**Kick-off: double-sided wall clock for halls**

Station operators, schools and factories want one clock that people can read from both directions of a hall. Today they hang two clocks, or one that half the hall cannot see. We want an indoor clock with two dials back to back, standing out from the wall on a bracket, with hour, minute and second hands.

**Volume and cost.** 10,000 clocks a year, at a works cost of no more than 40 euros.

**Reading.** At least 300 mm of dial visible on each side. From 20 m a person should tell the time to the nearest five minutes.

**Size and mass.** Case no more than 420 mm across and 150 mm deep. Nothing further than 500 mm from the wall. One fitter hangs it from a ladder, so no more than 3.5 kg.

**Wall.** Our fitters' drilling jig sets four 5 mm screws on a 64 mm square. The clock must fit that pattern, and the fitter must be able to level it.

**Strength.** People hang banners on clocks. The clock must carry four times its own weight in all, acting at the middle of the case, without lasting bend. It must also take a 50 N sideways push on its far edge.

**Power and care.** Standard AA cells (LR6, up to 14.5 x 50.5 mm), lasting at least a year. The caretaker changes them and sets the time without tools. Whatever has to be opened should yield to between 10 and 60 N of hand force, so that it neither jams nor works loose. Forced the wrong way with 150 N, it must not break.

**Surroundings.** Indoors, 0 to 40 °C, dusty, wiped down regularly. No rain or washing with a hose. Dust must not settle on the dials.

Layout, materials, processes and suppliers are open. Show me which choices serve the cost, and tell me plainly where a target is missed.

---

## What the bracket has to hold

At the brief's limits, four times 3.5 kg is 137 N, acting 290 mm from the wall (500 less half of 420). That is 40 N m. Every millimetre of reach costs strength, so the arm stays short: the case is 380 mm across and its centre stands 255 mm from the wall. At 2.9 kg the load becomes 114 N and the wall moment 114 x 0.255 = 29 N m.

The sideways push gives 50 x 0.445 = 22 N m at the wall, which is less, but it acts about the upright axis.

## Two dials, one hall

| Choice | Alternative | Why it loses |
|---|---|---|
| A stock quartz movement for each dial | One movement driving both | The second dial needs a reversed gear train, which means a special movement; the cost target rules it out |
| Whole face comes off | Opening glass | The cell is behind the dial, so an opening glass does not reach it |
| Twist lock moulded into the face | Hinge and catch | More parts, and the open face hangs from one edge; its glass alone weighs 0.49 kg |
| Arm clamped by through bolts | Arm welded to the case | Heat softens the aged aluminium where the case is loaded most |
| Plate on the wall, clock hooked on | Screws straight through the base | The fitter would hold 2.9 kg while driving four screws |

Both faces are the same unit, so each face tool makes 20,000 pieces a year.

## Keeping the case under 150 mm deep

The movements are 56 mm square and 16 mm thick. Back to back, their setting wheels stand 42 mm apart. A 70 mm wide band joins the faces, which leaves room for a 56 mm arm. Over the bezels the case is 130 mm deep.

The band is an aluminium channel, 1.5 mm thick, with flanges turned inward. It weighs about 0.46 kg. In steel it would weigh 1.34 kg and take the clock to 3.8 kg, over the limit.

## A face that comes off by hand

Each face is built on a 2 mm ABS pan, the carrier. Its spigot enters the band's flange and is 0.8 mm smaller in radius. The spigot is set 0.7 mm low, so the face is nearly centred when its weight rests there.

Three hooks behind the carrier enter notches in the flange. A 14° clockwise turn takes them behind it, up to a stop with 12 upright. The hooks stand at 50, 130 and 270°, so the face goes on one way up only.

Each hook has a rigid lug and a spring finger with a 1 mm bump. The finger is 7 mm wide, 2.2 mm thick and 20 mm long to the bump. Strain is 3 x 2.2 x 1 / (2 x 20²) = 0.8 %, and each finger presses with about 5 N. I estimate 30 N at the rim to release, or 22 to 48 N over the likely range of friction.

## Hands, glass and dust

The hands are 0.5 mm aluminium. The minute hand's weight puts 1.5 N mm on its shaft and the hour hand's 0.64 N mm. The minute hand's tail takes off only 6 %, so the movement must be a high-torque type. The second hand's long tail balances about four fifths of its blade.

The blades stand 3.5 mm apart. The lowest is 4 mm above the dial, and the second hand's cap is 3 mm below the pane. A spacer ring on the dial's edge carries the glass.

Float glass, 2 mm thick, stands up to wiping. Acrylic would save about 0.5 kg on the pair but scratches, and the mass limit does not need it. Broken float glass would drop shards on people below, so each pane has a clear safety film, 0.1 mm thick, over its whole back. Foam tape in the bezel presses the glass with 12 kPa x 4,370 mm² = 52 N and closes the joint to dust.

## From case to wall

Four M5 x 80 bolts run from inside the base cover, through the arm and band, to a backing plate and lock nuts. The arm is a 56 x 2 mm tube. At its foot the moment is 114 x 0.2425 = 27.6 N m, or 6 MPa in the tube. The foot stays closed if each bolt keeps 530 N. Tightening by 2 N m above the lock nut's drag gives about 2 kN.

The nuts pull 4.4 mm inside the line of the tube wall. The band alone would bend at that pull, so the backing plate spreads it.

The wall plate is a channel inside the cover. Four M4 dog-point screws in the cover enter slots in its legs. The upper pair hooks the clock on, and the lower pair locks it. Each upper dog takes 29 N m / 85 mm / 2 = 170 N.

The plate's four holes are 8.5 mm wide for 5 mm screws, each under a 15 mm washer. The 1.75 mm of room sets the height, or turns the plate by 1.75 / 45.3 = 2.2° each way. Upright slots 5.5 mm wide would leave 0.25 mm sideways and turn it by only 0.25 / 32 = 0.45°.

A wall out of plumb would tip the dials, so horseshoe shims go behind the plate at its upper or lower screws. They aren't in the model yet; the box is to hold two of 1 mm and four of 0.5 mm. That makes up to 2 mm at both screws, over about 65 mm of plate, or 1.8°.

## Pieces and how they are made

| Piece | Material | Process and what it asks |
|---|---|---|
| Carrier (2) | ABS | Injection moulded, then drilled for the bezel's screws; a window over each hook avoids slides |
| Spacer (2) | HIPS | Injection moulded; draft and a 2 mm wall, thinned only at the foot |
| Bezel (2) | Aluminium 3003-H14, 0.8 mm | Drawn, pierced, drilled, powder coated; bends of twice the thickness or more |
| Dial (2) | White ABS sheet, 1 mm | Die cut; track engraved and filled with black ink, as white on white would not show |
| Hands (2 sets) | Aluminium 5052-H32, 0.5 mm | Progressive die, painted |
| Seconds socket (2) | Brass C260 | Cold headed, slit, staked into the hand |
| Pad (2) | Rubber | Die cut |
| Band | Aluminium 6063-T6 | Extruded, rolled soft, butt welded, aged, milled |
| Arm | Aluminium 6063-T6 | Sawn tube, coped on the mill |
| Backing plate | Aluminium 6063-T6 | Sawn from an extrusion, drilled |
| Base cover | Aluminium A380 | Die cast, drilled and tapped |
| Wall plate | Steel DC01, zinc plated | Progressive die, two bends |

Movements, their nuts and washers, glass with its film, foam tape, cells, shims and all fasteners are bought.

## Building it, then hanging it

1. Lay the dial on the carrier with its tab in the fence's gap. Pass the movement, with its pad, through from behind and fit washer and nut.
2. Stake the socket into the second hand. Fit all three hands at 12.
3. Add spacer and glass, press the bezel with its tape over them and drive four screws.
4. Drive the upper dog screws into the cover. Bolt up cover, arm, band and backing plate.
5. Fit the cells, set the time and twist both faces on.
6. On site, screw up the wall plate loosely. Hold a spirit level along its upper leg, then upright across both legs; turn and shim the plate until both are true, and tighten. Hook the clock on and drive the two lower dog screws.

## Against the brief

| Target | Verdict |
|---|---|
| Visible dial 300 mm | Met: 336 mm |
| Case 420 x 150 mm | Met: 380 x 130 mm |
| Reach 500 mm | Met: 445 mm |
| 3.5 kg | Met: 2.9 kg |
| Wall pattern | Met: 64 mm square |
| Levelling | Level met: the plate turns 2.2° each way on its screws. Plumb open: the shims for 1.8° of lean in the wall must still be added to the model |
| Five minutes at 20 m | To be tested. Hands and track are black on white. Five minutes move the minute hand's tip 79 mm, and 79 / 20,000 rad is 14 arc minutes; the hand's 10.5 mm width is 1.8. The hour marks are 6 mm long, or 1.0, about the limit of a normal eye, so whether they carry 20 m has to be tried |
| Four times own weight | To be tested; I estimate 50 MPa in the band (yield about 210) and 76 MPa in the cover (yield about 160) |
| 50 N sideways | To be tested; I estimate 76 MPa in the band, more than the hanging load gives |
| AA cells, no tools | Met: the bay, 14.6 mm wide and 53 mm long, takes a cell of 14.5 x 50.5 mm; the face twists off, and the setting wheel is on the movement's back |
| One year on a cell | To be tested; about 2,500 mAh over 8,760 h allows 0.28 mA |
| 10 to 60 N to open | To be tested; estimate 22 to 48 N |
| 150 N the wrong way | To be tested; 150 x 190 / 165 / 3 = 58 N on each hook's stop post |
| Dust, wiping, 0 to 40 °C | To be tested |
| 40 euros | Not shown: pieces, tools and assembly have to be costed at 10,000 clocks a year before release. Served by stock movements, identical faces and a lock without extra parts |

Weak spots that remain:
- Only the grip of its four screws keeps the wall plate level, so the fitter must pull them up tight.
- The two sides are set separately and can drift apart.
- The hour hand's press fit is only 0.05 mm, about the scatter of the tubes, so some hands could sit loose. This stays open: the tubes of the movements bought must be measured, and the punch sized to grip the thinnest.
- The spacer fills some 550 mm each way from one gate. The weld line opposite needs a look on first mouldings.
- The carrier's 5 mm screw bosses may sink slightly, under the bezel.
- Four loose nuts inside the band are fiddly to fit.

design.py (build123d, millimetres) builds the pieces and their assembly, and ends with product, the parts list, where each made piece names the folder of its shop programs. Its other words: bodies: what moves as one, the first standing still; joins: how the copies of a body hold; joints: a tree, each at 0 in the pose drawn; after: joints that move first; holds_by: the pair that keeps a setting, or hand, or load; flexible: thin and springy; stops: copies that meet at the end of a range; couples: gears, screws, belts and cables; followers: pushed along until they touch; order: each copy with the way it comes from, and how far; show: about six seconds of the product at work; stands: false if it is held, hung or bolted down; mounted: what a wall, door or bench holds; set: formed after fitting; comes_out: pulls right out; limbs: a latch, tab or flap that bends as part of its piece; carries: the load of its use; yearly: how many are made in a year; spec: the ratings, loads, sizes and flows of such a product; turn: leaves its place by turning.

FILE: design.py
"""Double-sided station clock: two face units twist-locked into a band, on a round arm and a square base."""
from math import radians, sqrt, tan

from build123d import *


# Case. Heights named _Z run outward from its middle plane.
CASE_R, FRONT_Z, WALL_X = 190, 65, -255
BAND_R, BAND_Z = 183, 35
BAND_T, BORE_R = 1.5, 165  # a channel with its flanges inward
BAND_IN = BAND_R - BAND_T
BEZEL_Z, BEZEL_T, OPENING_R, BEZEL_SLOPE = 37.2, 0.8, 168, 4
LIP_LAND, LIP_DROP, LIP_BEND, EDGE_BEND = 1.2, 2, 1.6, 2.4
SCREW_ANGLES, SCREW_Z = (60, 120, 240, 300), 41.5  # flush screws at the top and bottom of the bezel's skirt
SCREW_D, SCREW_L, SCREW_HEAD, SCREW_HOLE, PILOT_D, PILOT_L = 2.2, 9.5, 3.8, 2.8, 1.7, 11  # ISO 7050 ST2.2
GLASS_Z, GLASS_R, GLASS_T = 59.1, 176, 2.1  # 2 of glass, and 0.1 of safety film on its back
GASKET_R, FOAM_W, FOAM_T = 172, 4, 4  # foam tape, squeezed by 30 %

# Dial
DIAL_R, DIAL_T, CENTRE_HOLE = 174, 1, 8.5
TRACK_IN, TRACK_OUT, MINUTES, HOURS = 160.5, 166.5, 60, 12
TRACK_DEPTH, TICK_DEPTH, GRAVER_ANGLE = 0.5, 0.45, 60
HATCH_LINES, HATCH_STEP = 11, 0.25  # an hour mark is a block of ticks, so many degrees apart
KEY_W, KEY_L = 6, 3  # a tab in a gap of the carrier's fence keeps 12 upright

# Dial carrier and spacer ring
DRAFT = 1
DRAFT_SLOPE = tan(radians(DRAFT))
CARRIER_Z, CARRIER_T, RIM_EDGE = 42, 2, 0.8
RIB_T, RIB_H, SPOKES, FENCE_H, PLAY = 1.2, 4, 6, 3, 0.4
SPIGOT_H, SPIGOT_PLAY, SPIGOT_LEAD, SPIGOT_TAPER = 16, 0.8, 4, 1.2
SPIGOT_DROP = 0.7  # set low, so that the face is centred when its weight rests on the spigot
STAYS, STAY_H, STAY_LEAD, BOSS_W = 12, 7.5, 1, 5  # ribs that centre the bezel; those at its screws are bosses
WINDOW_D, WINDOW_R, ROOT_FILLET = 90, 112, 0.5
SPACER_T, FOOT_T, FOOT_H = 2, 1.5, 6  # the wall fills from one gate on the rim; it tapers outside to the foot
ROOM = 1  # round glass and spacer
DIAL_Z = CARRIER_Z + DIAL_T
BACK_Z = CARRIER_Z - CARRIER_T
RIM_Z = BAND_Z + CARRIER_T - CARRIER_Z  # from the carrier's front, as HOOK_Z is

# Twist lock: three hooks of each carrier enter notches of the band's flange and turn in behind a tab of it
HOOK_ANGLES, TWIST = (50, 130, 270), 14  # spaced unevenly, so that a face goes on one way up only
TAB_W, DETENT_W, NOTCH_R, NOTCH_CORNER = 26, 8, 171.5, 2
HOOK_IN, HOOK_OUT, HOOK_T, HOOK_GAP, STOP_T, LUG_L, SHUT_OFF = 161, 169, 2.2, 0.3, 3, 7, 3
FINGER_W, FINGER_PAD, RAMP_L, RAMP_H = 7, 3, 4, 2
BUMP_H, BUMP_ANGLE, BUMP_LAND, BUMP_PRESS = 1, 40, 1, 0.1  # the three bumps let go at about 30 N on the bezel's rim
HOOK_Z = BAND_Z - BAND_T - HOOK_GAP - CARRIER_Z
FINGER_ROOT, BUMP_FOOT = LUG_L - TAB_W / 2, TAB_W / 2 - BUMP_PRESS
CREST = BUMP_FOOT + BUMP_H / tan(radians(BUMP_ANGLE))
FINGER_TIP = CREST + BUMP_LAND + RAMP_L
HOOKS = [Rot(Z=angle - 90) for angle in HOOK_ANGLES]

# Standard 56 mm quartz movement: M8 x 0.75 bush, I-shaft for the minute hand, bay for an IEC LR6 cell
MOVEMENT_W, MOVEMENT_H, BUSH_D, BUSH_PITCH, BUSH_L = 56, 16, 8, 0.75, 7
HOUR_D, HOUR_SEAT_L, PIN_D = 5.4, 3.4, 1
MINUTE_D, MINUTE_FLATS, MINUTE_PITCH, MINUTE_BORE = 4, 3.2, 0.5, 2.2
MINUTE_NUT_D, MINUTE_NUT_H = 6.5, 2
SHAFT_ROOT, SHAFT_STEP, SHAFT_PLAY = 6, 0.6, 0.2
BAY_W, BAY_MOUTH, BAY_L, BAY_Y, CELL_Z, CELL_L = 14.6, 13.7, 53, -19, -8, 50.3
CONTACT_W, CONTACT_T, CONTACT_GAP = 4, 0.25, 48.8
PAD_D, PAD_T, PAD_SQUEEZE = 18, 1.5, 0.2  # 40 Shore A
NUT_D, NUT_H, WASHER_T = 11, 2, 0.4
MOVEMENT_Z = BACK_Z - PAD_T + PAD_SQUEEZE
SHAFT_Z = MOVEMENT_Z - SHAFT_ROOT

# Hands; angles run clockwise from 12
HAND_W, HAND_TAIL, HAND_CORNER = 10.5, 37.5, 0.3
HAND_T, SEAT_PLAY = 0.5, 0.1
COLLAR_H, COLLAR_BORE = 1.2, HOUR_D - 0.05  # the hour hand's, pressed on the hour tube
HOUR_Z, HOUR_L, HOUR_ANGLE = 47, 103, 306
MINUTE_Z, MINUTE_L, MINUTE_ANGLE = 51, 152, 62
SECOND_Z, SECOND_L, SECOND_ANGLE = 55, 130, 199
SECOND_HUB, SECOND_ROOT, SECOND_TIP = 7.5, 1.8, 0.9
SECOND_TAIL, TAIL_W, NECK_W, NECK_L = 69, 3.5, 2.4, 7
CAP_D, CAP_H = 6, 0.6
STEM_D, STEM_L, SHOULDER_D, BEAD_D, BEAD_H = 1.8, 4, 3, 3.6, 0.3
STEM_BORE, STEM_BORE_DEPTH, STEM_LEAD, SLIT_W, SLIT_L, JAW_PINCH = 1.04, 2, 0.1, 0.5, 3, 0.045
STAKE_STOCK = BEAD_H * (BEAD_D**2 - STEM_D**2) / (SHOULDER_D**2 - STEM_D**2)

# Bracket
COVER_W, COVER_H, ARM_D, ARM_ROOM = 110, 13, 56, 0.5
COVER_EDGE, COVER_CORNER = 0.8, 1.5
COVER_T, RIM_T, COVER_FILLET, OUTER_DRAFT, INNER_DRAFT, WALL_GAP = 3, 2, 0.8, 1.5, 3, 0.5
ARM_T, SEAT_DEPTH, SEAT_T, SEAT_D = 2, 1, 4, 62  # the arm stands in a seat of the cover
GRUB_PITCH, GRUB_Z = 50, 6.5  # two in the cover's underside; two more in its top
GRUB_D, GRUB_THREAD, GRUB_L, DOG_D, DOG_L, GRUB_BOSS_W, GRUB_BOSS_L = 4, 0.7, 12, 2.5, 2.25, 7.5, 8  # ISO 4028 M4
PLATE_W, PLATE_H, PLATE_T, PLATE_BEND, PLATE_HOLE, DOG_SLOT_L, DOG_SLOT_W = 102, 87, 2, 1, 45, 6, 2.8
WALL_PITCH, WALL_HOLE = 64, 8.5  # wide enough to turn the plate level on its screws
BOLT_D, BOLT_L, BOLT_PITCH, BOLT_HOLE, BOLT_WASHER_T = 5, 80, 32, 5.5, 1
BACKING_W, BACKING_L, BACKING_T = 60, 64, 4.5
FLOOR_Z, ARM_Z = COVER_H - COVER_T, COVER_H - SEAT_DEPTH
PLATE_LEG, DOG_Z = WALL_GAP + FLOOR_Z, WALL_GAP + GRUB_Z
ARM_L = -WALL_X - WALL_GAP - ARM_Z - BAND_R
BOLTS = [(x * BOLT_PITCH / 2, y * BOLT_PITCH / 2) for x in (-1, 1) for y in (-1, 1)]

CASE = Location((0, 0, CASE_R), (90, 0, 0))
FACES = [CASE, CASE * Rot(Y=180)]
UP = (Align.CENTER, Align.CENTER, Align.MIN)
DOWN = (Align.CENTER, Align.CENTER, Align.MAX)


def ring(outer, inner, height):
    with BuildPart() as part:
        with BuildSketch():
            Circle(outer)
            Circle(inner, mode=Mode.SUBTRACT)
        extrude(amount=height)
    return part.part


def channel(span, leg, t, bend):
    """Section of a folded U, with its back on the x axis."""
    with BuildSketch() as section:
        with Locations((0, leg)):
            RectangleRounded(span, 2 * leg, bend + t)
            RectangleRounded(span - 2 * t, 2 * (leg - t), bend, mode=Mode.SUBTRACT)
        Rectangle(span, leg, align=(Align.CENTER, Align.MIN), mode=Mode.INTERSECT)
    return section.sketch


def drafted(inner, outer, root, tip):
    """Corners of the section of a moulded ring wall, which thins from root to tip."""
    lean = abs(tip - root) * DRAFT_SLOPE
    corners = [(inner, root), (outer, root), (outer - lean, tip), (inner + lean, tip)]
    return corners if tip > root else corners[::-1]


def bezel_path(skirt_to=0):
    """Middle line of the bezel's sheet from lip to skirt, and its bend radii."""
    half = BEZEL_T / 2
    crown_r, crown_z, skirt = OPENING_R + LIP_LAND + LIP_DROP, FRONT_Z - BEZEL_Z - half, CASE_R - half
    path = [(OPENING_R, crown_z - LIP_DROP), (OPENING_R + LIP_LAND, crown_z - LIP_DROP), (crown_r, crown_z),
            (skirt, crown_z - (skirt - crown_r) * tan(radians(BEZEL_SLOPE))), (skirt, skirt_to)]
    return path, [bend + half for bend in (LIP_BEND, LIP_BEND, EDGE_BEND)]


def screw_places(origin_z):
    """Heads of the bezel's screws, with z outward, for a piece whose origin lies at this height."""
    return [Rot(Z=angle) * Pos(CASE_R, 0, SCREW_Z - origin_z) * Rot(Y=90) for angle in SCREW_ANGLES]


def make_bezel():
    path, bends = bezel_path()
    with BuildPart() as bezel:
        with BuildSketch(Plane.XZ):
            with BuildLine():
                FilletPolyline(path, radius=bends)
            trace(line_width=BEZEL_T)
        revolve()
        with Locations(*screw_places(BEZEL_Z)):
            CounterSinkHole(SCREW_HOLE / 2, SCREW_HEAD / 2, 2 * BEZEL_T, 90)
    return bezel.part


def band_section(bore):
    """Corners of the channel's section, with its flanges reaching in to this radius."""
    half = [(BAND_R, BAND_Z), (bore, BAND_Z), (bore, BAND_Z - BAND_T), (BAND_IN, BAND_Z - BAND_T)]
    return half + [(r, -z) for r, z in half[::-1]]


def notches():
    """Corners of the detent's notch and of the entry notch, each side of a tab at 12 o'clock. The entry's ends are the two stops."""
    def edge(x, turn=0):
        return [Vector(x, sqrt(r**2 - x**2)).rotate(Axis.Z, turn) for r in (BORE_R - 2 * NOTCH_CORNER, NOTCH_R)]
    return [edge(TAB_W / 2 + DETENT_W) + edge(TAB_W / 2)[::-1], edge(-TAB_W / 2) + edge(-TAB_W / 2 - STOP_T, TWIST)[::-1]]


def make_band():
    """Channel rolled to a hoop; its butt weld lies at the top, where it is least loaded, and is dressed flush."""
    with BuildSketch() as pair:
        for mouth, start, end, other_mouth in notches():
            with BuildLine():
                Polyline(end, other_mouth, mouth, start)
                RadiusArc(start, end, -NOTCH_R)
            make_face()
        fillet([v for v in pair.vertices() if Vector(v).length > BORE_R], NOTCH_CORNER)
    with BuildPart() as band:
        with BuildSketch(Plane.XZ):
            Polygon(*band_section(BORE_R), align=None)
        revolve()
        for flip in (0, 180):
            with BuildSketch(Plane.XY.rotated((0, flip, 0))), Locations(*HOOKS):
                add(pair.sketch)
            extrude(amount=BAND_Z, mode=Mode.SUBTRACT)
        with BuildSketch(Plane.YZ), Locations(*BOLTS):
            Circle(BOLT_HOLE / 2)
        extrude(amount=-BAND_R, mode=Mode.SUBTRACT)
    return band.part


def hook_window(depth=-HOOK_Z):
    """Opening in the carrier's floor, through which the mould forms the front of the hook at 12 o'clock."""
    wall, inner, outer, end = HOOK_IN + CARRIER_T + PLAY, HOOK_IN - ROOT_FILLET, HOOK_OUT + ROOM, FINGER_TIP + ROOM
    with BuildPart() as window:
        with BuildSketch():
            Polygon((-TAB_W / 2, wall), (FINGER_ROOT, wall), (FINGER_ROOT, inner), (end, inner), (end, outer), (-TAB_W / 2, outer), align=None)
            offset(amount=-HOOK_Z * tan(radians(SHUT_OFF)), kind=Kind.INTERSECTION)
        extrude(amount=-depth, taper=SHUT_OFF)
    return window.part


def hook():
    """Stop post with a rigid lug; from the lug a spring finger runs on, with a ramp that draws the face in, a pad that keeps it snug
    and a bump that drops in past the tab."""
    back, pad, middle = HOOK_Z - HOOK_T, HOOK_Z + HOOK_GAP, (HOOK_IN + HOOK_OUT) / 2
    crest = pad + BUMP_H
    with BuildPart() as part:
        with BuildSketch(Plane.XY.offset(-CARRIER_T)), Locations((-TAB_W / 2 - STOP_T, HOOK_IN)):
            Rectangle(STOP_T + LUG_L + PLAY, HOOK_OUT - HOOK_IN, align=Align.MIN)
        extrude(amount=back + CARRIER_T, taper=DRAFT)
        with BuildSketch(Plane.XZ.offset(-middle)):
            Polygon((FINGER_ROOT, back), (FINGER_TIP, back), (FINGER_TIP, crest - RAMP_H), (CREST + BUMP_LAND, crest), (CREST, crest),
                    (BUMP_FOOT, pad), (BUMP_FOOT - FINGER_PAD, pad), (BUMP_FOOT - 2 * FINGER_PAD, HOOK_Z), (FINGER_ROOT, HOOK_Z), align=None)
        finger = extrude(amount=FINGER_W / 2, both=True, mode=Mode.PRIVATE)
        add(hook_window(), mode=Mode.SUBTRACT)
        add(finger)
    return part.part


def make_carrier(pilots=True):
    """Ribbed pan. In front: a fence for dial and spacer, and a rim with stays for the bezel. Behind: spigot, hooks and the movement's pocket."""
    back, rim, seat = -CARRIER_T, RIM_Z, RIM_Z - CARRIER_T
    spigot, fence, pocket = BORE_R - SPIGOT_PLAY, DIAL_R + ROOM, MOVEMENT_W + 2 * (PLAY + ROOT_FILLET)
    step, lean, mouth, skirt = fence + RIB_T, -rim * DRAFT_SLOPE, pocket + 2 * RIB_H * DRAFT_SLOPE, CASE_R - BEZEL_T
    pan = [(0, 0), (0, back), (step - CARRIER_T, back), (step - CARRIER_T + lean, seat), (CASE_R, seat), (CASE_R, rim), (step + lean, rim), (step, 0)]
    behind = Plane.XY.offset(back)
    with BuildPart() as carrier:
        with BuildSketch(Plane.XZ) as section:
            Polygon(*pan, align=None)
            Polygon(*drafted(fence, step, 0, FENCE_H), align=None)
            chamfer(section.vertices().sort_by_distance(pan[4])[0], RIM_EDGE)
            fillet([section.vertices().sort_by_distance(corner)[0] for corner in (pan[6], (fence, 0))], ROOT_FILLET)
        revolve()
        with BuildSketch(Plane.YZ.shift_origin((0, -SPIGOT_DROP, 0))):
            Polygon(*drafted(spigot - CARRIER_T, spigot, back, back - SPIGOT_H), align=None)
            Polygon((spigot - SPIGOT_TAPER, back - SPIGOT_H), (spigot, back - SPIGOT_H), (spigot, back - SPIGOT_H + SPIGOT_LEAD),
                    align=None, mode=Mode.SUBTRACT)
        revolve(axis=Axis((0, -SPIGOT_DROP, 0), (0, 0, 1)))
        with BuildSketch(behind):
            Rectangle(pocket + 2 * RIB_T, pocket + 2 * RIB_T)
        extrude(amount=-RIB_H, taper=DRAFT)
        for angle in range(0, 180, 360 // SPOKES):
            with BuildSketch(behind):
                Rectangle(2 * spigot - CARRIER_T, RIB_T, rotation=angle)
            extrude(amount=-RIB_H, taper=DRAFT)
        with BuildSketch(behind.offset(-RIB_H)):
            Rectangle(mouth, mouth)
        extrude(amount=RIB_H, taper=DRAFT, mode=Mode.SUBTRACT)
        fillet(carrier.edges().filter_by_position(Axis.Z, back - 0.01, back + 0.01).filter_by(Plane.XY), ROOT_FILLET)
        with BuildSketch(Plane.XY.offset(rim)):
            for angle in range(0, 360, 360 // STAYS):
                width, end = (BOSS_W, skirt) if angle in SCREW_ANGLES else (RIB_T, skirt - PLAY)
                with PolarLocations(step - PLAY, 1, angle):
                    Rectangle(end - step + PLAY, width, align=(Align.MIN, Align.CENTER))
        extrude(amount=STAY_H, taper=DRAFT)
        chamfer([e for e in carrier.edges().filter_by_position(Axis.Z, rim + STAY_H - 0.01, rim + STAY_H + 0.01)
                 if e.center().length > skirt - ROOM], STAY_LEAD)
        with Locations((0, fence, 0)):
            Box(KEY_W + 2 * PLAY, 2 * KEY_L, FENCE_H, align=UP, mode=Mode.SUBTRACT)
        with BuildSketch(behind.offset(-SPIGOT_H)), Locations(*HOOKS), Locations((-(TAB_W + STOP_T) / 2, HOOK_IN - CARRIER_T)):
            Rectangle(TAB_W + DETENT_W + STOP_T, HOOK_OUT - HOOK_IN, align=Align.MIN)
        extrude(amount=SPIGOT_H, taper=DRAFT, mode=Mode.SUBTRACT)
        with Locations(*HOOKS):
            add(hook_window(), mode=Mode.SUBTRACT)
            add(hook())
        with PolarLocations(WINDOW_R, SPOKES, 180 / SPOKES):
            Hole(WINDOW_D / 2)
        Hole(CENTRE_HOLE / 2)
        if pilots:
            with Locations(*screw_places(CARRIER_Z)):
                Cylinder(PILOT_D / 2, PILOT_L, align=DOWN, mode=Mode.SUBTRACT)
    return carrier.part


def spacer_section():
    """Inner and outer outline of the spacer ring, each from its foot to its rim."""
    slope, seat = DRAFT_SLOPE, GLASS_Z - DIAL_Z
    foot, rebate, top = DIAL_R - FOOT_T, GLASS_R + ROOM, seat + GLASS_T
    under = seat - SPACER_T
    inner = [(foot, 0), (foot + seat * slope, seat), (rebate, seat), (rebate + GLASS_T * slope, top)]
    outer = [(DIAL_R, 0), *[(foot + SPACER_T + z * slope, z) for z in (FOOT_H, under)],
             (rebate + SPACER_T, under), (rebate + SPACER_T + (top - under) * slope, top)]
    return inner, outer


def make_spacer():
    inner, outer = spacer_section()
    with BuildPart() as spacer:
        with BuildSketch(Plane.XZ) as section:
            Polygon(*outer, *inner[::-1], align=None)
            fillet([section.vertices().sort_by_distance(corner)[0] for corner in (outer[2], inner[2])], ROOT_FILLET)
        revolve()
    return spacer.part


def vee(x, depth):
    """Corners of the section of an engraved line."""
    half = depth * tan(radians(GRAVER_ANGLE / 2))
    return [(x, DIAL_T - depth), (x + half, DIAL_T), (x - half, DIAL_T)]


def dial_blank():
    with BuildSketch() as blank:
        Circle(DIAL_R)
        Circle(CENTRE_HOLE / 2, mode=Mode.SUBTRACT)
        with Locations((0, DIAL_R)):
            Rectangle(KEY_W, 2 * KEY_L)
    return blank.face()


def make_dial():
    ticks = [360 * i / MINUTES for i in range(MINUTES) if i % (MINUTES // HOURS)]
    ticks += [360 * i / HOURS + (line - HATCH_LINES // 2) * HATCH_STEP for i in range(HOURS) for line in range(HATCH_LINES)]
    with BuildPart() as tick:
        with BuildSketch(Plane.YZ.offset(TRACK_IN)):
            Polygon(*vee(0, TICK_DEPTH), align=None)
        extrude(amount=TRACK_OUT - TRACK_IN)
    with BuildPart() as dial:
        extrude(dial_blank(), DIAL_T)
        with BuildSketch(Plane.XZ):
            for radius in (TRACK_IN, TRACK_OUT):
                Polygon(*vee(radius, TRACK_DEPTH), align=None)
        revolve(mode=Mode.SUBTRACT)
        with Locations(*[Rot(Z=angle) for angle in ticks]):
            add(tick.part, mode=Mode.SUBTRACT)
    return dial.part


def bar_outline(reach):
    return [(-HAND_W / 2, -HAND_TAIL), (HAND_W / 2, -HAND_TAIL), (HAND_W / 2, reach), (-HAND_W / 2, reach)]


def bar(reach):
    with BuildSketch() as outline:
        Polygon(*bar_outline(reach), align=None)
        fillet(outline.vertices(), HAND_CORNER)
    return outline.sketch


def flatted(diameter, flats):
    """Section of the I-shaft; its flats run along y."""
    with BuildSketch() as section:
        Circle(diameter / 2)
        Rectangle(flats, diameter + 1, mode=Mode.INTERSECT)
    return section.sketch


def make_hour_hand():
    """Its drawn collar is pressed on the hour tube, down to the shoulder."""
    with BuildPart() as hand:
        extrude(bar(HOUR_L), HAND_T)
        Cylinder((COLLAR_BORE + HAND_T) / 2, HAND_T + COLLAR_H, align=UP)
        Hole(COLLAR_BORE / 2)
    return hand.part


def make_minute_hand():
    """Driven by the I-shaft's flats, and clamped by its nut."""
    with BuildPart() as hand:
        with BuildSketch():
            add(bar(MINUTE_L))
            add(flatted(MINUTE_D + SEAT_PLAY, MINUTE_FLATS + SEAT_PLAY), mode=Mode.SUBTRACT)
        extrude(amount=HAND_T)
    return hand.part


def make_second_hand():
    with BuildPart() as hand:
        with BuildSketch() as outline:
            side = [(TAIL_W / 2, -SECOND_TAIL), (TAIL_W / 2, -NECK_L - 1), (NECK_W / 2, -NECK_L),
                    (NECK_W / 2, 0), (SECOND_ROOT / 2, 0), (SECOND_TIP / 2, SECOND_L)]
            Polygon(*side, *[(-x, y) for x, y in side[::-1]], align=None)
            Circle(SECOND_HUB / 2)
            fillet(outline.vertices(), HAND_CORNER)
            Circle(SHOULDER_D / 2, mode=Mode.SUBTRACT)
        extrude(amount=HAND_T)
    return hand.part


def stem_section(pinch=0):
    """Outline of the socket's stem from the bore's floor to the slit's root. Pinched, it narrows toward its mouth."""
    bore, floor = STEM_BORE / 2, STEM_BORE_DEPTH - STEM_L
    narrowed = bore - pinch * (1 - STEM_BORE_DEPTH / SLIT_L)
    return [(0, floor), (narrowed, floor), (bore - pinch, STEM_LEAD - STEM_L), (bore - pinch + STEM_LEAD, -STEM_L),
            (STEM_D / 2 - pinch, -STEM_L), (STEM_D / 2, SLIT_L - STEM_L)]

def make_socket(staked=True):
    """The cap lies on the second hand. One tool stakes the bead behind it and pinches the slit stem, whose jaws spring on the pin."""
    pinch = JAW_PINCH if staked else 0
    with BuildPart() as socket:
        with Locations((0, 0, HAND_T)):
            Cylinder(CAP_D / 2, CAP_H, align=UP)
        fillet(socket.edges().sort_by(Axis.Z)[-1], CAP_H / 2)
        Cylinder(SHOULDER_D / 2, HAND_T, align=UP)
        Cylinder(BEAD_D / 2 if staked else SHOULDER_D / 2, BEAD_H if staked else STAKE_STOCK, align=DOWN)
        with BuildSketch(Plane.XZ):
            Polygon(*stem_section(pinch), (STEM_D / 2, 0), (0, 0), align=None)
        revolve()
        with BuildSketch(Plane.YZ):
            side = [(SLIT_W / 2 - pinch, -STEM_L), (SLIT_W / 2, SLIT_L - STEM_L)]
            Polygon(*side, *[(-y, z) for y, z in side[::-1]], align=None)
        extrude(amount=STEM_D, both=True, mode=Mode.SUBTRACT)
    return socket.part


def make_pad():
    return ring(PAD_D / 2, CENTRE_HOLE / 2, PAD_T)

def make_arm():
    """Tube, coped to the band."""
    with BuildPart() as arm:
        add(ring(ARM_D / 2, ARM_D / 2 - ARM_T, ARM_L + ARM_D / 4))
        with BuildSketch(Plane.YZ):
            with Locations((0, ARM_L + BAND_R)):
                Circle(BAND_R)
        extrude(amount=ARM_D, both=True, mode=Mode.SUBTRACT)
    return arm.part


def make_backing_plate():
    """Round to the band, flat under the nuts."""
    with BuildPart() as plate:
        with BuildSketch(Plane.YZ):
            Rectangle(BACKING_W, BACKING_T, align=(Align.CENTER, Align.MIN))
            with Locations((0, BAND_IN)):
                Circle(BAND_IN, mode=Mode.INTERSECT)
        extrude(amount=BACKING_L / 2, both=True)
        with Locations(*BOLTS):
            Hole(BOLT_HOLE / 2)
    return plate.part


def make_wall_plate():
    """Channel, the same either way up; the dogs of the cover's grub screws enter the slots of its legs."""
    with BuildPart() as plate:
        with BuildSketch(Plane.YZ):
            add(channel(PLATE_H, PLATE_LEG, PLATE_T, PLATE_BEND))
        extrude(amount=PLATE_W / 2, both=True)
        with BuildSketch(), GridLocations(WALL_PITCH, WALL_PITCH, 2, 2):  # wall screws of 5
            Circle(WALL_HOLE / 2)
        extrude(amount=PLATE_T, mode=Mode.SUBTRACT)
        with BuildSketch(Plane.XZ), Locations((0, DOG_Z)), GridLocations(GRUB_PITCH, 0, 2, 1):
            SlotOverall(DOG_SLOT_L, DOG_SLOT_W)
        extrude(amount=PLATE_H, both=True, mode=Mode.SUBTRACT)
        Hole(PLATE_HOLE / 2)
    return plate.part


def grub_places(span):
    """On the grub screws' axes, this far apart across the cover, with z outward: the upper pair, then the lower."""
    return [Pos(x * GRUB_PITCH / 2, y * span / 2, GRUB_Z) * Rot(X=-90 * y) for y in (1, -1) for x in (-1, 1)]


def make_cover(tapped=True):
    """Die-cast tray that carries the arm: a seat with cored bolt holes, and four bosses inside its rim."""
    inside, core_lean = COVER_W - 2 * RIM_T, SEAT_T * tan(radians(INNER_DRAFT))
    with BuildPart() as room:
        with BuildSketch():
            Rectangle(inside, inside)
            with GridLocations(GRUB_PITCH, COVER_W, 2, 2):
                Rectangle(GRUB_BOSS_W, 2 * GRUB_BOSS_L, mode=Mode.SUBTRACT)
        extrude(amount=FLOOR_Z, taper=INNER_DRAFT)
        fillet(room.edges().filter_by_position(Axis.Z, 1, COVER_H), COVER_FILLET)
    with BuildPart() as cover:
        with BuildSketch():
            RectangleRounded(COVER_W, COVER_W, COVER_CORNER)
        extrude(amount=COVER_H, taper=OUTER_DRAFT)
        fillet(cover.edges().group_by(Axis.Z)[-1], COVER_EDGE)
        add(room.part, mode=Mode.SUBTRACT)
        with Locations((0, 0, ARM_Z - SEAT_T)):
            Cone(SEAT_D / 2, SEAT_D / 2 + SEAT_T, SEAT_T, align=UP)
            with Locations(*BOLTS):
                Cone(BOLT_HOLE / 2, BOLT_HOLE / 2 + core_lean, SEAT_T, align=UP, mode=Mode.SUBTRACT)
        with Locations((0, 0, ARM_Z)):
            Cone(ARM_D / 2 + ARM_ROOM, ARM_D / 2 + 2 * ARM_ROOM, SEAT_DEPTH, align=UP, mode=Mode.SUBTRACT)
        if tapped:
            with Locations(*grub_places(COVER_W)):
                Hole(GRUB_D / 2, GRUB_L)
    return cover.part


# Bought pieces
def make_movement():
    """Case with its bush, setting wheel and cell bay."""
    with BuildPart() as case:
        with BuildSketch():
            RectangleRounded(MOVEMENT_W, MOVEMENT_W, 4)
        extrude(amount=-MOVEMENT_H)
        Cylinder(BUSH_D / 2, BUSH_L, align=UP)
        with Locations((0, 0, -SHAFT_ROOT)):
            Cylinder((HOUR_D + SHAFT_STEP + SHAFT_PLAY) / 2, SHAFT_ROOT + BUSH_L, align=UP, mode=Mode.SUBTRACT)
        with Locations((MOVEMENT_W / 3, MOVEMENT_W / 3, -MOVEMENT_H)):
            Cylinder(6, 1.5, align=DOWN)
        with Locations((0, BAY_Y, CELL_Z)):
            Cylinder(BAY_W / 2, BAY_L, rotation=(0, 90, 0), mode=Mode.SUBTRACT)
            Box(BAY_L, BAY_MOUTH, BAY_W, align=DOWN, mode=Mode.SUBTRACT)
    return case.part


def make_contact():
    """Leaf spring at the end of the cell bay, as it stands without the cell."""
    wall, leg = BAY_L / 2 - CONTACT_T / 2, BAY_W / 2 - 1
    with BuildPart() as contact:
        with BuildSketch(Plane.XZ):
            with BuildLine():
                FilletPolyline((wall, leg), (wall, leg / 2), (CONTACT_GAP / 2, 0), (wall - CONTACT_T, -leg / 2), radius=0.8)
            trace(line_width=CONTACT_T)
        extrude(amount=CONTACT_W / 2, both=True)
    return contact.part


def make_hour_shaft():
    with BuildPart() as tube:
        Cylinder(HOUR_D / 2, HOUR_Z + HOUR_SEAT_L - SHAFT_Z, align=UP)
        Cylinder((HOUR_D + SHAFT_STEP) / 2, HOUR_Z - SHAFT_Z, align=UP)
        Hole((MINUTE_D + SHAFT_PLAY) / 2)
    return tube.part


def make_minute_shaft():
    with BuildPart() as tube:
        extrude(flatted(MINUTE_D, MINUTE_FLATS), MINUTE_Z + HAND_T + MINUTE_NUT_H - SHAFT_Z)
        Cylinder(MINUTE_D / 2, MINUTE_Z - SHAFT_Z, align=UP)
        Hole(MINUTE_BORE / 2)
    return tube.part


def make_second_shaft():
    return Cylinder(PIN_D / 2, SECOND_Z - STEM_L + STEM_BORE_DEPTH - SHAFT_Z, align=UP)


def make_gasket():
    """Foam tape, stuck inside the bezel's sloping front."""
    crown_r, crown_z = bezel_path()[0][2]
    top = [(r, crown_z - BEZEL_T / 2 - (r - crown_r) * tan(radians(BEZEL_SLOPE))) for r in (GASKET_R + FOAM_W, GASKET_R)]
    with BuildPart() as gasket:
        with BuildSketch(Plane.XZ):
            Polygon(*top, *[(r, z - FOAM_T) for r, z in top[::-1]], align=None)
        revolve()
    return gasket.part


def make_centre_nut():
    with BuildPart() as nut:
        add(ring(NUT_D / 2, BUSH_D / 2, NUT_H))
        with Locations((0, 0, NUT_H)):
            Box(NUT_D, 1.2, 0.6, align=DOWN, mode=Mode.SUBTRACT)
    return nut.part


def make_cell():
    with BuildPart() as cell:
        Cylinder(14.3 / 2, CELL_L - 1.2, align=UP)
        Cylinder(5.1 / 2, CELL_L, align=UP)
    return cell.part


def make_bezel_screw():
    with BuildPart() as screw:
        Cone(SCREW_D / 2, SCREW_HEAD / 2, (SCREW_HEAD - SCREW_D) / 2, align=DOWN)
        Cylinder(SCREW_D / 2, SCREW_L, align=DOWN)
        for angle in (0, 90):
            Box(1.9, 0.4, 0.7, rotation=(0, 0, angle), align=DOWN, mode=Mode.SUBTRACT)
    return screw.part


def make_grub_screw():
    """Its origin is the shoulder round the dog."""
    with BuildPart() as screw:
        Cylinder(GRUB_D / 2, GRUB_L - DOG_L, align=UP)
        Cylinder(DOG_D / 2, DOG_L, align=DOWN)
        with BuildSketch(Plane.XY.offset(GRUB_L - DOG_L)):
            RegularPolygon(1, 6, major_radius=False)
        extrude(amount=-2.5, mode=Mode.SUBTRACT)
    return screw.part


def make_bolt():
    with BuildPart() as bolt:
        with BuildSketch():
            RegularPolygon(4, 6, major_radius=False)
        extrude(amount=3.5)
        Cylinder(BOLT_D / 2, BOLT_L, align=DOWN)
    return bolt.part


def make_nut():
    with BuildPart() as nut:
        with BuildSketch():
            RegularPolygon(4, 6, major_radius=False)
            Circle(BOLT_D / 2, mode=Mode.SUBTRACT)
        extrude(amount=4.7)
        add(ring(3.75, BOLT_D / 2, 6.2))
    return nut.part


if __name__ == "__main__":
    wall = Plane((WALL_X, 0, CASE_R), (0, 1, 0), (1, 0, 0)).location
    base = wall * Pos(Z=WALL_GAP)
    backing_z, head_z = ARM_Z + ARM_L + BAND_T, ARM_Z - SEAT_T - BOLT_WASHER_T

    def both(piece, z, angle=0):
        return [face * Pos(Z=z) * Rot(Z=-angle) * piece for face in FACES]

    bolt, nut, washer = make_bolt(), make_nut(), ring(5, 2.65, BOLT_WASHER_T)
    grub, screw, contact = make_grub_screw(), make_bezel_screw(), make_contact()
    assembly = Compound(children=[
        wall * make_wall_plate(),  # Wall plate-1
        base * make_cover(),  # Cover-1
        *[base * place * grub for place in grub_places(PLATE_H)],  # Grub screw
        *[base * Pos(x, y, head_z) * Rot(X=180) * bolt for x, y in BOLTS],  # Bolt
        base * Pos(Z=ARM_Z) * make_arm(),  # Arm-1
        CASE * make_band(),  # Band-1
        base * Pos(Z=backing_z) * make_backing_plate(),  # Backing plate-1
        *[base * Pos(x, y, z) * washer for z in (backing_z + BACKING_T, head_z) for x, y in BOLTS],  # Washer
        *[base * Pos(x, y, backing_z + BACKING_T + BOLT_WASHER_T) * nut for x, y in BOLTS],  # Nut
        *both(make_carrier(), CARRIER_Z),  # Carrier
        *both(make_dial(), CARRIER_Z),  # Dial
        *both(make_pad(), BACK_Z - PAD_T),  # Pad
        *both(make_movement(), MOVEMENT_Z),  # Movement
        *both(make_hour_shaft(), SHAFT_Z),  # Hour shaft
        *both(make_minute_shaft(), SHAFT_Z, MINUTE_ANGLE),  # Minute shaft
        *both(make_second_shaft(), SHAFT_Z),  # Second shaft
        *[face * Pos(0, BAY_Y, MOVEMENT_Z + CELL_Z) * Rot(Z=end) * contact for face in FACES for end in (0, 180)],  # Contact
        *both(Pos(-CELL_L / 2, BAY_Y, CELL_Z) * Rot(Y=90) * make_cell(), MOVEMENT_Z),  # Cell
        *both(ring(NUT_D / 2, BUSH_D / 2 + 0.1, WASHER_T), DIAL_Z),  # Centre washer
        *both(make_centre_nut(), DIAL_Z + WASHER_T),  # Centre nut
        *both(make_hour_hand(), HOUR_Z, HOUR_ANGLE),  # Hour hand
        *both(make_minute_hand(), MINUTE_Z, MINUTE_ANGLE),  # Minute hand
        *both(ring(MINUTE_NUT_D / 2, MINUTE_D / 2, MINUTE_NUT_H), MINUTE_Z + HAND_T),  # Minute nut
        *both(make_second_hand(), SECOND_Z, SECOND_ANGLE),  # Second hand
        *both(make_socket(), SECOND_Z),  # Socket
        *both(make_spacer(), DIAL_Z),  # Spacer
        *both(Cylinder(GLASS_R, GLASS_T, align=UP), GLASS_Z),  # Glass
        *both(make_gasket(), BEZEL_Z),  # Gasket
        *both(make_bezel(), BEZEL_Z),  # Bezel
        *[face * place * screw for face in FACES for place in screw_places(0)],  # Bezel screw
    ])

BLACK, MOVEMENT = "black paint", "quartz clock movement 56 x 56, high torque, 1.5 V"
SIDES = [(1, "front", -1), (2, "rear", 1)]  # copy number, name, outward y
HANDS = {"Hour": [], "Minute": ["Minute nut"], "Second": ["Socket"]}  # and what turns with each
CENTRE = [0, 0, CASE_R]


def copies(name, count, first=1):
    return [f"{name}-{n}" for n in range(first, first + count)]


def put(names, way, travel, **more):
    return {"put": names, "from": way, "travel": travel, **more}


def thread(male, d, pitch, start, length):
    return {"male": male, "d": d, "pitch": pitch, "from": [0, 0, start], "to": [0, 0, start + length]}


def bezel_screws(n):
    return copies("Bezel screw", len(SCREW_ANGLES), len(SCREW_ANGLES) * (n - 1) + 1)


def finger(n, side, number, place):
    """The spring finger of a hook, as a limb of its carrier."""
    middle, back = (HOOK_IN + HOOK_OUT) / 2, HOOK_Z - HOOK_T
    size = FINGER_TIP - FINGER_ROOT - FINGER_W / 2, FINGER_W, HOOK_T + HOOK_GAP + BUMP_H
    span = Pos(FINGER_TIP, middle, back) * Box(*size, align=(Align.MAX, Align.CENTER, Align.MIN))
    box, root = (place * span).bounding_box(), FACES[n - 1] * Pos(Z=CARRIER_Z) * place * Pos(FINGER_ROOT, middle, back + HOOK_T / 2)
    return {"name": f"{side} finger {number}", "of": f"Carrier-{n}", "box": [list(box.min - (0.1, 0.1, 0.1)), list(box.max + (0.1, 0.1, 0.1))],
            "at": list(root.position), "axis": list(root.y_axis.direction), "range": [0, 4]}


def contacts(n):
    return copies("Contact", 2, 2 * n - 1)


def face_steps(n, side, y):
    front, behind = [0, y, 0], [0, -y, 0]
    return [
        {"group": f"{side} second hand", "steps": [{"put": [f"Second hand-{n}"]}, put([f"Socket-{n}"], front, 10)]},
        {"group": f"{side} bezel", "steps": [{"put": [f"Bezel-{n}"]}, put([f"Gasket-{n}"], behind, 35)]},
        {"group": f"{side} face", "steps": [
            {"put": [f"Carrier-{n}"]},
            put([f"Dial-{n}"], front, 10),
            put([f"Pad-{n}"], behind, 15),
            put([f"Movement-{n}", *contacts(n), *[f"{hand} shaft-{n}" for hand in HANDS]], behind, 30),
            *[put([f"{name}-{n}"], front, 20) for name in ("Centre washer", "Centre nut", "Hour hand", "Minute hand", "Minute nut")],
            put([f"@{side} second hand"], front, 15),
            *[put([name], front, 35) for name in (f"Spacer-{n}", f"Glass-{n}", f"@{side} bezel")],
            *[put([screw], list((FACES[n - 1] * place).z_axis.direction), 15) for screw, place in zip(bezel_screws(n), screw_places(0))],
            put([f"Cell-{n}"], behind, 25)]},
        put([f"@{side} face"], front, 40, turn={"at": CENTRE, "axis": front, "angle": TWIST})]


FINGERS = [finger(n, side, number, place) for n, side, y in SIDES for number, place in enumerate(HOOKS, 1)]

product = {
    "name": "Double-sided station clock",
    "yearly": 10000,
    "pieces": {
        "Wall plate": {"folder": "wall_plate", "material": "steel DC01", "finish": "zinc steel"},
        "Cover": {"folder": "cover", "material": "aluminium A380", "finish": BLACK},
        "Arm": {"folder": "arm", "material": "aluminium 6063-T6", "finish": BLACK},
        "Band": {"folder": "band", "material": "aluminium 6063-T6", "finish": BLACK},
        "Backing plate": {"folder": "backing_plate", "material": "aluminium 6063-T6", "finish": "aluminium"},
        "Bezel": {"folder": "bezel", "material": "aluminium 3003-H14", "finish": BLACK},
        "Carrier": {"folder": "carrier", "material": "ABS", "finish": "black plastic"},
        "Spacer": {"folder": "spacer", "material": "HIPS", "finish": "white plastic"},
        "Dial": {"folder": "dial", "material": "ABS", "finish": "white plastic"},  # with black ink in its track
        "Pad": {"folder": "pad", "material": "rubber", "finish": "black rubber"},
        "Hour hand": {"folder": "hour_hand", "material": "aluminium 5052-H32", "finish": BLACK},
        "Minute hand": {"folder": "minute_hand", "material": "aluminium 5052-H32", "finish": BLACK},
        "Second hand": {"folder": "second_hand", "material": "aluminium 5052-H32", "finish": "#b0101e paint"},
        # Of the socket only the jaws are flexible
        "Socket": {"folder": "socket", "material": "brass C260", "finish": "#b0101e paint", "set": True, "flexible": True},
        "Movement": {"bought": MOVEMENT, "material": "ABS", "finish": "black plastic", "grams": 26,
                     "threads": [thread(True, BUSH_D, BUSH_PITCH, 0, BUSH_L)]},
        "Hour shaft": {"bought": MOVEMENT, "material": "acetal (POM)", "finish": "white plastic"},
        "Minute shaft": {"bought": MOVEMENT, "material": "brass", "finish": "brass",
                         "threads": [thread(True, MINUTE_D, MINUTE_PITCH, MINUTE_Z - SHAFT_Z, HAND_T + MINUTE_NUT_H)]},
        "Second shaft": {"bought": MOVEMENT, "material": "steel", "finish": "steel"},
        "Contact": {"bought": MOVEMENT, "material": "spring steel", "finish": "nickel", "flexible": True},
        "Centre nut": {"bought": "slotted clock centre nut M8 x 0.75", "material": "brass", "finish": "brass",
                       "threads": [thread(False, BUSH_D, BUSH_PITCH, 0, NUT_H)]},
        "Minute nut": {"bought": "open knurled minute-hand nut M4 x 0.5", "material": "brass", "finish": BLACK,
                       "threads": [thread(False, MINUTE_D, MINUTE_PITCH, 0, MINUTE_NUT_H)]},
        "Centre washer": {"bought": "clock centre washer 8.2 x 11 x 0.4", "material": "brass", "finish": "brass"},
        "Glass": {"bought": "float glass disc 352 x 2, ground edge, clear safety film 0.1 on its whole back", "material": "glass", "finish": "clear",
                  "grams": 500},
        "Gasket": {"bought": f"self-adhesive soft PU foam tape {FOAM_W} x {FOAM_T}, 12 kPa", "material": "foam", "finish": "black rubber"},
        "Cell": {"bought": "CELL AA"},
        "Bezel screw": {"bought": "countersunk tapping screw ISO 7050 ST2.2 x 9.5", "material": "steel", "finish": "blackened steel",
                        "threads": [thread(True, SCREW_D, -0.8, -BEZEL_T, BEZEL_T - SCREW_L)]},
        "Bolt": {"bought": "ISO4017 M5x80"},
        "Washer": {"bought": "ISO7089 M5"},
        "Nut": {"bought": "ISO7040 M5"},
        "Grub screw": {"bought": "dog-point set screw ISO 4028 M4 x 12, with locking patch", "material": "steel", "finish": "blackened steel",
                       "threads": [thread(True, GRUB_D, GRUB_THREAD, GRUB_L - DOG_L, DOG_L - GRUB_L)]},
    },
    "bodies": {
        "frame": [],
        **{f"{side} face": bezel_screws(n) + contacts(n) + [f"{name}-{n}" for name in (
            "Carrier", "Dial", "Pad", "Movement", "Cell", "Centre washer", "Centre nut", "Spacer", "Glass", "Gasket", "Bezel")]
           for n, side, y in SIDES},
        **{f"{side} {hand.lower()}": [f"{hand} shaft-{n}", f"{hand} hand-{n}", *[f"{name}-{n}" for name in HANDS[hand]]]
           for n, side, y in SIDES for hand in HANDS},
    },
    "joins": [
        *[[f"{a}-{n}", f"{b}-{n}", how] for n, side, y in SIDES for a, b, how in (
            ("Gasket", "Bezel", "glue"),  # by the tape's own adhesive
            ("Hour hand", "Hour shaft", "press"), ("Socket", "Second shaft", "clamp"), ("Socket", "Second hand", "stake"),
            ("Cell", "Movement", "snap"))],  # pushed past the bay's lips, and pinched by the two contacts
    ],
    "joints": [
        *[{"name": f"{side} lock", "type": "turn-slide", "on": "frame", "moves": f"{side} face", "at": CENTRE, "axis": [0, y, 0],
           "range": {"turn": [0, TWIST], "slide": [0, 40]}, "after": {f"{side} lock.turn": TWIST}, "comes_out": True,
           "holds_by": [f"{side} finger 1", "Band-1"]} for n, side, y in SIDES],
        # The hands are held by the movement's wheels and by its rotor, which rests in the stator's notches
        *[{"name": f"{side} {hand.lower()}s", "type": "hinge", "on": f"{side} face", "moves": f"{side} {hand.lower()}", "at": CENTRE,
           "axis": [0, -y, 0], "holds_by": [f"{hand} shaft-{n}", f"Movement-{n}"]} for n, side, y in SIDES for hand in HANDS],
    ],
    "stops": [{"joint": f"{side} lock.turn", "at": at, "between": [f"Carrier-{n}", "Band-1"]} for n, side, y in SIDES for at in (0, TWIST)],
    "limbs": FINGERS,
    "followers": [{"joint": limb["name"], "between": [limb["name"], "Band-1"], "toward": -1} for limb in FINGERS],
    # The wheels are inside the bought movement; its thumb wheel sets hours and minutes alone, through a slipping clutch
    "couples": [{"follows": f"{side} {slow.lower()}s", "drive": f"{side} {fast.lower()}s", "ratio": ratio,
                 "between": [f"{slow} shaft-{n}", f"{fast} shaft-{n}"]}
                for n, side, y in SIDES for slow, fast, ratio in (("Minute", "Second", 1 / 60), ("Hour", "Minute", 1 / 12))],
    "order": [
        {"group": "clock", "steps": [
            {"put": ["Cover-1"]},
            put(copies("Grub screw", 2), [0, 0, 1], 15),
            *[put(names, [-1, 0, 0], 90) for names in (copies("Washer", 4, 5), copies("Bolt", 4))],
            put(["Arm-1"], [1, 0, 0], 90),
            *[put(names, [1, 0, 0], 25) for names in (["Band-1"], ["Backing plate-1"], copies("Washer", 4), copies("Nut", 4))],
            *[step for side in SIDES for step in face_steps(*side)]]},
        {"put": ["Wall plate-1"]},
        {"put": ["@clock"], "path": [[0, 0, DOG_L + PLAY / 2], [20, 0, 0]]},  # hooked on by the upper grub screws
        put(copies("Grub screw", 2, 3), [0, 0, -1], 15),
    ],
    "show": [
        {"move": {"front seconds": 360, "rear seconds": 360}, "seconds": 3, "steady": True},
        {"move": {"front seconds": 60 * 360, "rear seconds": 60 * 360}, "seconds": 3, "steady": True},
    ],
    "stands": False,
    "mounted": ["Wall plate-1"],  # by four screws of 5, with washers of 15, in plugs that suit the wall
    "carries": [{"on": ["Carrier-1", "Carrier-2"], "newtons": 86}],  # with its own, four times the clock's weight, at its middle
    "spec": {"size": [CASE_R - WALL_X, 2 * FRONT_Z, 2 * CASE_R], "grams": 2900, "volts": 1.5,
             "mates": [["Wall plate-1", f"holes {WALL_PITCH}"]],
             "loads": [{"joint": "front lock.turn", "newtons": 150},  # two hands twist a face against its stops
                       {"on": "Bezel-1", "newtons": 50, "way": [0, 1, 0], "at": [CASE_R - 10, -FRONT_Z, CASE_R]}]},  # a knock
}
